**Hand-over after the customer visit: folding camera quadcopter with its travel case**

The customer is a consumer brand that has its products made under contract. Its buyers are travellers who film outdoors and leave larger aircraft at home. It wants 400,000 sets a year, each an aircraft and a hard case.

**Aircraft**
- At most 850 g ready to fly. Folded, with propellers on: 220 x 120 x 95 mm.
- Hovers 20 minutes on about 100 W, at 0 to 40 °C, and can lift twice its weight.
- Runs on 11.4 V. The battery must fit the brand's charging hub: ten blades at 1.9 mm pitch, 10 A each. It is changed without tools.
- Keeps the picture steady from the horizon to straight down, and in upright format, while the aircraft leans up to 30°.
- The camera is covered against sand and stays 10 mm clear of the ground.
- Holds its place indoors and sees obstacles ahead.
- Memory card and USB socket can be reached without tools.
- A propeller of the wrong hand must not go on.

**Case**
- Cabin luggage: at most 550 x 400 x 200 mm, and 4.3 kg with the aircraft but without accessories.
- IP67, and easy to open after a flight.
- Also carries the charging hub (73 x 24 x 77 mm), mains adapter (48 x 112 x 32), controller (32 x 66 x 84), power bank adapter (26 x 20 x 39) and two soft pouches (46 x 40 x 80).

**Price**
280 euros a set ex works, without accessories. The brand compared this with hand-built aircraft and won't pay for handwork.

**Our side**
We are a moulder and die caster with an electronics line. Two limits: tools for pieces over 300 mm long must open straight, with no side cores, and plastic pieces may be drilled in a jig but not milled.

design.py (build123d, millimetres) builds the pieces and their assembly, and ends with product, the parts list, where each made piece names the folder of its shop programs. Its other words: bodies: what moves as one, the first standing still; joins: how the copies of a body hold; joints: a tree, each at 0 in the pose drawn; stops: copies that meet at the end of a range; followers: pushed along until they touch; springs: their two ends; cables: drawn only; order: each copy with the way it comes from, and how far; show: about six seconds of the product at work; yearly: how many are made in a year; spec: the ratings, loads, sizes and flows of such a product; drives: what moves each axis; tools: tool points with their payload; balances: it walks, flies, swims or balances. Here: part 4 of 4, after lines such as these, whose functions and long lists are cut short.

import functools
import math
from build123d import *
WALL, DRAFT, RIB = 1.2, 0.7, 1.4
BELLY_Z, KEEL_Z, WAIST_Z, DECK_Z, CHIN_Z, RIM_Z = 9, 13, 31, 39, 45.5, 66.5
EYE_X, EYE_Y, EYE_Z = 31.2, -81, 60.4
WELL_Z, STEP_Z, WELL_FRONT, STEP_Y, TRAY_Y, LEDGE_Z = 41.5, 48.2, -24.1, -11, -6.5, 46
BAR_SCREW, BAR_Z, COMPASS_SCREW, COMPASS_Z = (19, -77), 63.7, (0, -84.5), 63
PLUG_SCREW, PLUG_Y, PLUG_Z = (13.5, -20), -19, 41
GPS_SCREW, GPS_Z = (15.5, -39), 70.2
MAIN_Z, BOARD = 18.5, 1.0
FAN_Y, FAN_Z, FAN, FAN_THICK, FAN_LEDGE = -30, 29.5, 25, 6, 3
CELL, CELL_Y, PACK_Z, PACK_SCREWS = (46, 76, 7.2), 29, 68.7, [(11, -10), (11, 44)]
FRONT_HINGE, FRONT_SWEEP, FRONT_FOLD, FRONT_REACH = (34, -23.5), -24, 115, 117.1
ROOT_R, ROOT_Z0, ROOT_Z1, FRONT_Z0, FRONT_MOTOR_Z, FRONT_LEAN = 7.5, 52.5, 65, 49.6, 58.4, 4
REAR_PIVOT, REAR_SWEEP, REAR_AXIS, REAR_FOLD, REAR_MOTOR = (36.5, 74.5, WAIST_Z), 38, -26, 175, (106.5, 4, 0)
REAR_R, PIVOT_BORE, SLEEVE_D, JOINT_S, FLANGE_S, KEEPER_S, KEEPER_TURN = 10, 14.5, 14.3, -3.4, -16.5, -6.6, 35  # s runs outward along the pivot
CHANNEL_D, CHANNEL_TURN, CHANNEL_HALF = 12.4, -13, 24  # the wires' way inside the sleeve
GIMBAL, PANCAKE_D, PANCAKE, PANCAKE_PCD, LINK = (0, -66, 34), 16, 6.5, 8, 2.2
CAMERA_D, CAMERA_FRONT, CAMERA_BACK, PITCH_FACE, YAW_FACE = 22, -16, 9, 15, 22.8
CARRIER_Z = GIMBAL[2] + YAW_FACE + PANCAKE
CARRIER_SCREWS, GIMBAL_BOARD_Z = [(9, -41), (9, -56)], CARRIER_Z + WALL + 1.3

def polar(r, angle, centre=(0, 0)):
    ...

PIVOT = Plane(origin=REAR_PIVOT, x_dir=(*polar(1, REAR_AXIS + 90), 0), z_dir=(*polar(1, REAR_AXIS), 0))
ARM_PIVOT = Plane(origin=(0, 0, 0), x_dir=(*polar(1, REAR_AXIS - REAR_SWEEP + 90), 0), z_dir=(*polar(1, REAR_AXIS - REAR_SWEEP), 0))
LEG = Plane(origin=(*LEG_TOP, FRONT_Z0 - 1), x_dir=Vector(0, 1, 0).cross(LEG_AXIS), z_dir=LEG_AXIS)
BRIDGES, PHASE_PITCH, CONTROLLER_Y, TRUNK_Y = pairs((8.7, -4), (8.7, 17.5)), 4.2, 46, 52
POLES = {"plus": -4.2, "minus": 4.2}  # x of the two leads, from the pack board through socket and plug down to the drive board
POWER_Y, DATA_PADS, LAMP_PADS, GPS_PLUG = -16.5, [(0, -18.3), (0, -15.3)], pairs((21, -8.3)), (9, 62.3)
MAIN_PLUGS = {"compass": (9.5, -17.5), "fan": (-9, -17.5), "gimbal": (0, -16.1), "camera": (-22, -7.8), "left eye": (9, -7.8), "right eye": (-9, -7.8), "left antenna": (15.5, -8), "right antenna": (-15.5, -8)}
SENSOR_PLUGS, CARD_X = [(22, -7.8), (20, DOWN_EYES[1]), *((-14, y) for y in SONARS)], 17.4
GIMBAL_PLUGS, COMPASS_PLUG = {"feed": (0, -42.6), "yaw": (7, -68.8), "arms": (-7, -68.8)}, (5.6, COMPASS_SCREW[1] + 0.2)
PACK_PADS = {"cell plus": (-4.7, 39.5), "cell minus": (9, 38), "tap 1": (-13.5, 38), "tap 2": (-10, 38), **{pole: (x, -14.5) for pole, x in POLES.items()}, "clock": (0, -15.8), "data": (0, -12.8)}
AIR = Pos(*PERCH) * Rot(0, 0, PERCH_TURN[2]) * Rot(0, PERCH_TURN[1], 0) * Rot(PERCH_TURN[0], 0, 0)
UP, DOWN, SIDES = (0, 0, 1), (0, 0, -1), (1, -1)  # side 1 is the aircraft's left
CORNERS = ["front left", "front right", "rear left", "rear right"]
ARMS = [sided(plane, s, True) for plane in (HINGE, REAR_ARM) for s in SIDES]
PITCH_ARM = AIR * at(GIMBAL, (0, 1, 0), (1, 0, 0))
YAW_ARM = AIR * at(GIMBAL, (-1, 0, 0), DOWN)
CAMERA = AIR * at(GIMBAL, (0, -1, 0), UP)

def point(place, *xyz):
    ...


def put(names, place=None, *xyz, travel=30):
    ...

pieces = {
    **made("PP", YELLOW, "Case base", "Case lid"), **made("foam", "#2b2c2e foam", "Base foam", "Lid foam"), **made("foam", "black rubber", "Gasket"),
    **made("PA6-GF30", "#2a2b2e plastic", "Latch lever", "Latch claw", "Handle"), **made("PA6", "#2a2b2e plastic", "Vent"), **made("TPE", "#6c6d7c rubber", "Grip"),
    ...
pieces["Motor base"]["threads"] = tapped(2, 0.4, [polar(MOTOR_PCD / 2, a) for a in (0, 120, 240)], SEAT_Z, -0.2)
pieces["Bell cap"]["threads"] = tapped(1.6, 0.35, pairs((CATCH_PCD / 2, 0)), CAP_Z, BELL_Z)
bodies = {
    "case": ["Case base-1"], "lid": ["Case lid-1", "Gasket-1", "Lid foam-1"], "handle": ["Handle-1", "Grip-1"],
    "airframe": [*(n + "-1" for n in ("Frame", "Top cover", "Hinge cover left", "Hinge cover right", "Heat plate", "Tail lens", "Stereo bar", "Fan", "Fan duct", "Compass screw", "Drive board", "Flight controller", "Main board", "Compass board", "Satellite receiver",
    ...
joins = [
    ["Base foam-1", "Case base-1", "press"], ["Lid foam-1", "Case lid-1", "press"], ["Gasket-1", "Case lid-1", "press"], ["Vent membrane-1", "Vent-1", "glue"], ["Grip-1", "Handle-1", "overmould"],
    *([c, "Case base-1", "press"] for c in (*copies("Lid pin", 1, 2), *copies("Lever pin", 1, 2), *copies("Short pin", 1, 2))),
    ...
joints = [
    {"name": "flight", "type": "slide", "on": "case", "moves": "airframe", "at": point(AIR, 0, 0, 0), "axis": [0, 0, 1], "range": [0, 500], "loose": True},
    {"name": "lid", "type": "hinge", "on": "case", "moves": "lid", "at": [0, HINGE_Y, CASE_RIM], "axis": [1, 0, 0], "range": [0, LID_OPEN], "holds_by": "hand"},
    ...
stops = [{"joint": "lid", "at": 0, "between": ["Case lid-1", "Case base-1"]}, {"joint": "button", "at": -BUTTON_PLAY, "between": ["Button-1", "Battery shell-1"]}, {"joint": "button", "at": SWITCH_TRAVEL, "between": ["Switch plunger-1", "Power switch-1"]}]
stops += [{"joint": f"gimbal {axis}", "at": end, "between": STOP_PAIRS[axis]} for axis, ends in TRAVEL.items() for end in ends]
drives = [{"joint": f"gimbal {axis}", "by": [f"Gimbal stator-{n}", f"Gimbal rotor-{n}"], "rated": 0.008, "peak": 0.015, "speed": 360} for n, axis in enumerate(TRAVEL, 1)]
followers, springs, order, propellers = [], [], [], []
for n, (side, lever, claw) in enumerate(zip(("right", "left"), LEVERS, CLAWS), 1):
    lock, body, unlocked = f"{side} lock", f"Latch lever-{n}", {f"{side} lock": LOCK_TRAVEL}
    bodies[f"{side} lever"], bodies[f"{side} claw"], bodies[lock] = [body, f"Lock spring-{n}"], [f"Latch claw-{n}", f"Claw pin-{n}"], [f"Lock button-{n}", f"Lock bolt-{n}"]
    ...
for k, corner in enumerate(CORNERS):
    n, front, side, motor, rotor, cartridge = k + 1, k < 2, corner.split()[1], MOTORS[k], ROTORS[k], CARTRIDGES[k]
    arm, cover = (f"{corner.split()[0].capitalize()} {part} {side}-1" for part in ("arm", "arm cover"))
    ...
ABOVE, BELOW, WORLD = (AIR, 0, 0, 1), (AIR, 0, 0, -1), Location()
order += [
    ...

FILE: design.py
    *(step for n, s in enumerate(SIDES, 1) for step in (put(f"@latch {n}", WORLD, 0, -1, 0, travel=40), put(f"Lever pin-{n}", WORLD, s, 0, 0, travel=120))),
    put("@lid", WORLD, 0, 0, 1), *(put(f"Lid pin-{n}", WORLD, s, 0, 0, travel=190) for n, s in enumerate(SIDES, 1)),
    put("Base foam-1", WORLD, 0, 0, 1, travel=110), put(["Charging hub-1", "Power bank adapter-1", "Power supply-1", "Controller-1", "Pouch-1", "Pouch-2"], WORLD, 0, 0, 1, travel=80),
    put("@aircraft", WORLD, 0, 0, 1, travel=400),
]


def cable(d, finish, *runs):
    """Each run is a body, a place, and points in that place's coordinates."""
    stations = [(body, Vector(point(place, *p))) for body, place, *points in runs for p in points]
    steps = [(b - a).normalized() for (_, a), (_, b) in zip(stations, stations[1:])]
    headings = [(a + b).normalized() for a, b in zip(steps[:1] + steps, steps + steps[-1:])]
    return {"d": d, "finish": finish, "through": [[body, [round(v, 3) for v in p], [round(v, 4) for v in h]] for (body, p), h in zip(stations, headings)]}


def inside(*points, side=1):
    return ("airframe", AIR, *((side * x, y, z) for x, y, z in points))


def along(k, *points):
    return (f"{CORNERS[k]} arm", ARMS[k], *((SIDES[k % 2] * u, v, z) for u, v, z in points))


def front_way(k, z, x):
    """Down the front arm at height z, round its root, through the shoulder, and over the fan at x."""
    root = [(*polar(6.55, a), z) for a in (62, 90, 118)]
    shoulder = [(*polar(6.6, a, FRONT_HINGE), z) for a in (125, 155, 182)]
    spread = 0.8 * (z - 54)
    return [along(k, (88, -2.5, z), (76, -2.5, z), (42, -2.5, z), (30, -2.5, z), (12, 1.2, z), (6, 3.6, z), *root), inside(*shoulder, (25.6, -26.2, z), (22.5, -27.6, z - 0.3), (x + 7, -29.5, 50.5 + spread), (x + 1, -28, 46), (x, -24.9, 41), side=SIDES[k])]


def past_fan(x):
    """From the nose down between the fan and the battery plug."""
    return [(x, -30.5, 51), (x, -27.3, 45), (x, -24.8, 39), (x, -24.4, 32)]


def under_board(x, plug, low):
    """On from behind the fan, round the main board's front edge and aft at height low, to a socket on its underside."""
    return [(x, -24.6, 24), ((x + plug[0]) / 2, -23.8, low + 2.6), (0.3 * x + 0.7 * plug[0], -20, low), (0.2 * x + 0.8 * plug[0], plug[1] - 4, low + 0.2), (*plug, MAIN_Z - 0.7)]


def into_mouth(x, plug):
    """The same, into a socket that opens toward the front edge."""
    return [(x, -24.8, 25), (0.3 * x + 0.7 * plug[0], -24.6, 20.3), (plug[0], -22.6, 17.6), (plug[0], -19.5, 17.3), (*plug, MAIN_Z - 0.5)]


def through_link(body, place, first, second, y):
    """Out of one motor's hollow shaft, along the link and under the cover into the next."""
    corner = [(3.4 - second, y, first - 5), (4 - second, y, first - 0.4), (6.6 - second, y, first + 1.7), (8.4 - second, y, first + 1.7)]
    return (body, place, (-second - 1.5, y, -0.9), (1.5 - second, y, 0.2), (3.1 - second, y, 3.2), *corner, (-4, y, first + 1.7), (-2, y, first + 1.7), (0.5, y, first - 0.2), (0.4, y, first - 3))


def through_gimbal(y, *end):
    return [through_link("yaw link", YAW_ARM, PITCH_FACE + PANCAKE, YAW_FACE, y), through_link("pitch link", PITCH_ARM, CAMERA_BACK + PANCAKE, PITCH_FACE, y), ("camera", CAMERA, (-y, 0, -CAMERA_BACK), *end)]


# Rails
#   11.4 V, 26 A for good and 38 A at full throttle on a spent pack: three cells -> pack board (two 25 A fuses, cut-off in the plus, shunt, thermistor) -> battery socket and plug (four blades a pole) -> drive board, on 14 AWG
#   5 V, 2 A: converter on the drive board -> flight controller, satellite receiver and arm lamps; by the trunk ribbon -> fan and gimbal board
#   3.3 V, 2 A: converter on the main board -> processors, cameras, sonars, compass; a regulator on the gimbal board -> Hall sensors and gyro
# Drivers and inputs
#   rotors: one bridge each on the drive board, three 20 AWG wires through the arm; commutated by back voltage, no brake. A motor's 12 A at 9,000 rpm draw 9.3 A from 10.2 V
#   gimbal motors, their Hall sensors and the camera's gyro: gimbal board (three drivers of 1.3 A); a lead to the yaw motor, and a round bundle of fourteen 38 AWG wires through the hollow shafts
#   forward and downward cameras, sonars, compass, fan, antennas: sockets under the main board; satellite receiver: a socket on the drive board
#   stop: the battery's button opens the pack board's cut-off transistors, which takes the power from all drives; the minus stays common to the data wires
PHASES, RIBBON, LEAD = ("black rubber", "#8a8d90 rubber", "white rubber"), "#1b1b1b plastic", "black rubber"
DRIVE_TOP, MAIN_TOP, GIMBAL_TOP, CELLS_TOP = WAIST_Z + BOARD, MAIN_Z + BOARD, GIMBAL_BOARD_Z + 0.8, WELL_Z + 0.05 + WALL + 3 * CELL[2]
cables = []
for k, side in enumerate(SIDES):
    for j, finish in enumerate(PHASES):
        v, z, x, (pad_x, pad_y) = 1.4 * j - 3.4, 55.4 + 1.5 * j, 6.5 + 1.4 * j, BRIDGES[0]
        y = pad_y + PHASE_PITCH * (1 - j)
        cables.append(cable(1.3, finish, along(k, (FRONT_REACH - 8.3, v, FRONT_MOTOR_Z + 1.2), (FRONT_REACH - 9.2, v, 55.4), (FRONT_REACH - 13, v, 52.8), (FRONT_REACH - 19, v, 54)), *front_way(k, z, x),
                            inside((x, -20.5, 37), (x, y - 4.5, 36.4), (pad_x, y - 0.6, 34.2), (pad_x, y, DRIVE_TOP), side=side)))
        (u, v), z, (pad_x, pad_y) = (REAR_MOTOR[0], REAR_MOTOR[1] + v), 1.4 * j - 1.4, BRIDGES[2]
        y, (p, height) = pad_y + PHASE_PITCH * (j - 1), polar(5.35, CHANNEL_TURN + 14.2 * (j - 1))
        sleeve = [tuple(ARM_PIVOT.from_local_coords((p + out, height, s))) for out, s in ((1.3, 1.2), (0, -2.2), (0, -5), (0, -13))]
        cables.append(cable(1.3, finish, along(k + 2, (u - 8.3, v, REAR_MOTOR[2] + 1.2), (u - 9.1, v, -2.8), (u - 12.6, v, -5.8), (u - 21, v - 2, -4.5), (65, 0, z), (22, 0, z), (11, 0.3, z), *sleeve),
                            inside(tuple(PIVOT.from_local_coords((p + 0.95, height, FLANGE_S - 0.8))), (18.6, 87.2, 32.5 + z), (15.6, 82, 34.8 + z), (17.5, 70, 35.8 + z), (18.8, 58, 35.8 + z), (18.8, y + 14, 35.8 + z), (14, y + 3, 36.4 + z / 2), (pad_x + 0.8, y, 34.6), (pad_x, y, DRIVE_TOP), side=side)))
    cables += [cable(1, LEAD, along(k, (FRONT_REACH + 10.5, 0, FRONT_Z0 + 2), (FRONT_REACH + 5, -3, FRONT_Z0 + 2.3), (FRONT_REACH - 12, -4, FRONT_Z0 + 2.1), (FRONT_REACH - 19, -3.5, 52.4)), *front_way(k, 53.9, 10.6),
                     inside((10.6, -20.5, 38.4), (12, -13, 37.6), (18.5, -9, 35.4), (*LAMP_PADS[0], DRIVE_TOP), side=side)),
               cable(1.1, "#8a8d90 rubber", along(k, tuple(LEG.from_local_coords((0, 1.6, 3.2))), tuple(LEG.from_local_coords((-1, 0.8, -0.6))), (FRONT_REACH - 4, -5.2, FRONT_Z0 + 2.6), (FRONT_REACH - 12, -5.3, 53), (FRONT_REACH - 19, -5.2, 56)), *front_way(k, 59.9, 5.1),
                     inside((5.4, -24.4, 32), *under_board(7.5, MAIN_PLUGS["left antenna"], 14.6), side=side)),
               cable(0.3, RIBBON, inside((EYE_X, -66.5, EYE_Z), (30, -63, 61.4), (24.6, -60.5, 62.3), (24.3, -47, 62), (14, -37, 58.5), (4.5, -33, 55), *past_fan(3.8), *under_board(3.8, MAIN_PLUGS["left eye"], 14.6), side=side))]
for (pole, x), finish in zip(POLES.items(), ("white rubber", LEAD)):
    cables += [cable(2.6, finish, inside((x, PLUG_Y + 1, PLUG_Z), (x, POWER_Y, DRIVE_TOP))), cable(2.6, finish, inside((*PACK_PADS[pole], PACK_Z), (x, PLUG_Y, STEP_Z + WALL + 6)))]
for (x, y), name in zip(DATA_PADS, ("clock", "data")):
    cables += [cable(0.8, LEAD, inside((x, y / 2 + PLUG_Y / 2, PLUG_Z), (x, y, DRIVE_TOP))), cable(0.8, LEAD, inside((*PACK_PADS[name], PACK_Z), (0, y - 2, STEP_Z + WALL + 6)))]
for name, d, layer in (("cell minus", 2.6, 0), ("tap 1", 0.8, 0), ("tap 2", 0.8, 1), ("cell plus", 2.6, 2)):
    (x, y), end, z = PACK_PADS[name], CELL_Y + CELL[1] / 2, CELLS_TOP - CELL[2] * (2.6 - layer)
    cables.append(cable(d, LEAD, inside((x, end, z - 2), (x, end + 4, z + 2), (x, end + 3, CELLS_TOP), (x, end - 3, CELLS_TOP + 2), (x, y + 7, CELLS_TOP + 1.5), (x, y, PACK_Z))))
# Each lead in the belly lies in a loop of 55 mm or more
LOOPS = [[(3.3, -10), (11, -11.5), (16.8, -6), (17, 10), (20.5, 15), (24.3, 10), (24.3, -3)], [(3.3, 78), (7, 80), (9, 88), (9, 94), (12, 95), (15.5, 91), (15.5, 84), (12, 77), (14, 74.5), (18, 74.8)],
         [(-5.6, 27), (-8.5, 31), (-6, 36), (4, 35), (7, 38), (3, 40), (-9, 39), (-17.5, 35), (-20, 30)], [(-5.6, 53), (-8.5, 49.5), (-6, 46), (4, 46.3), (7, 44), (3, 41.5), (-9, 42), (-17, 46), (-20, 50.5)]]
cables += [cable(0.6, LEAD, inside(*((x, y, KEEL_Z + 1.8) for x, y in loop), (*plug, MAIN_Z - 0.5))) for loop, plug in zip(LOOPS, SENSOR_PLUGS)]
SHAFT_Y, FEED_Y = GIMBAL[1], GIMBAL_PLUGS["feed"][1]
cables += [
    cable(0.3, RIBBON, inside((0, TRUNK_Y, WAIST_Z - 0.3), (0, TRUNK_Y - 6, WAIST_Z - 1.2), (0, TRUNK_Y - 26, WAIST_Z - 2.2), (0, TRUNK_Y - 30, 25.2), (0, TRUNK_Y - 26, MAIN_TOP + 2.2), (0, TRUNK_Y - 6, MAIN_TOP + 1.2), (0, TRUNK_Y, MAIN_TOP + 0.3))),
    cable(0.8, "#c0281e rubber", inside((-11.5, FAN_Y + FAN_THICK / 2, 39), (-12.5, -25, 35), *into_mouth(-12.5, MAIN_PLUGS["fan"]))),
    cable(1.2, LEAD, inside((-2.3, -31, GPS_Z - 0.8), (-2.3, -30.5, 51), (-2.3, -27.3, 45), (-1.9, -23.5, 39.6), (-1.7, -12, 38.6), (0, 0, 38.6), (0, 25, 39.2), (3, 36, 39.35), (7, 55, 39.35), (8.8, 61, 37.5), (*GPS_PLUG, DRIVE_TOP + 0.5))),
    cable(1, LEAD, inside((*COMPASS_PLUG, COMPASS_Z + 1), (7, -81.5, 66.8), (12, -76, 68), (21.5, -68, 67.6), (23, -58, 64.5), (22.8, -44, 63.2), (14, -34.5, 60), (4.5, -31.5, 56), *past_fan(2.3), *into_mouth(2.3, MAIN_PLUGS["compass"]))),
    cable(0.3, RIBBON, inside((0, FEED_Y, GIMBAL_BOARD_Z - 0.3), (0, -37, GIMBAL_BOARD_Z - 1), (0, -33, 61), *past_fan(0), *into_mouth(0, MAIN_PLUGS["gimbal"]))),
    cable(0.7, LEAD, inside((*GIMBAL_PLUGS["yaw"], GIMBAL_TOP + 0.5), (4, SHAFT_Y - 2.2, GIMBAL_TOP + 1.8), (1.5, SHAFT_Y - 0.4, GIMBAL_TOP), (1.6, SHAFT_Y, CARRIER_Z))),
    cable(1, LEAD, inside((*GIMBAL_PLUGS["arms"], GIMBAL_TOP + 0.5), (-3.2, SHAFT_Y - 2.2, GIMBAL_TOP + 2.2), (-0.3, SHAFT_Y - 0.7, GIMBAL_TOP), (0, SHAFT_Y - 0.6, CARRIER_Z)), *through_gimbal(0.6, (-0.5, 2.5, -6), (0, 6.2, -4))),
    cable(1, LEAD, inside(*reversed(under_board(-4.5, MAIN_PLUGS["camera"], 14)), *reversed(past_fan(-1.1)), (-4.5, -32, 57), (-14, -34.5, 60.5), (-22.8, -44, 63.6), (-22.5, -56, 66), (-15, -62, 68.6), (-4, SHAFT_Y + 1.8, 69.2), (-0.3, SHAFT_Y + 0.7, GIMBAL_TOP), (0, SHAFT_Y + 0.6, CARRIER_Z)),
          *through_gimbal(-0.6, (0.6, 0, -4))),
]

SPIN = lambda turns: {f"{corner} rotor": 360 * turns for corner in CORNERS}
product = {
    "name": "Folding camera quadcopter on its case",
    "yearly": 400000,
    "pieces": pieces, "bodies": bodies, "joins": joins, "joints": joints, "stops": stops, "followers": followers, "springs": springs, "drives": drives, "cables": cables, "order": order,
    "tools": [{"on": "Camera module-1", "at": point(CAMERA, 0, 0, -CAMERA_FRONT), "payload_kg": 0}],
    "balances": True,
    "show": [{"move": {"flight": 260}, "seconds": 1},
             {"move": {**SPIN(6), "flight": 330, "gimbal pitch": -90}, "seconds": 2, "steady": True},
             {"move": {**SPIN(12), "gimbal pitch": 20, "gimbal yaw": 12, "gimbal roll": -90}, "seconds": 2, "steady": True}],
    # 743 g of aircraft with its dome, 2.7 kg of case, and an estimated 0.4 kg of foam; the luggage is left out.
    "spec": {"grams": 3840, "volts": 11.4, "watts": 100},
}
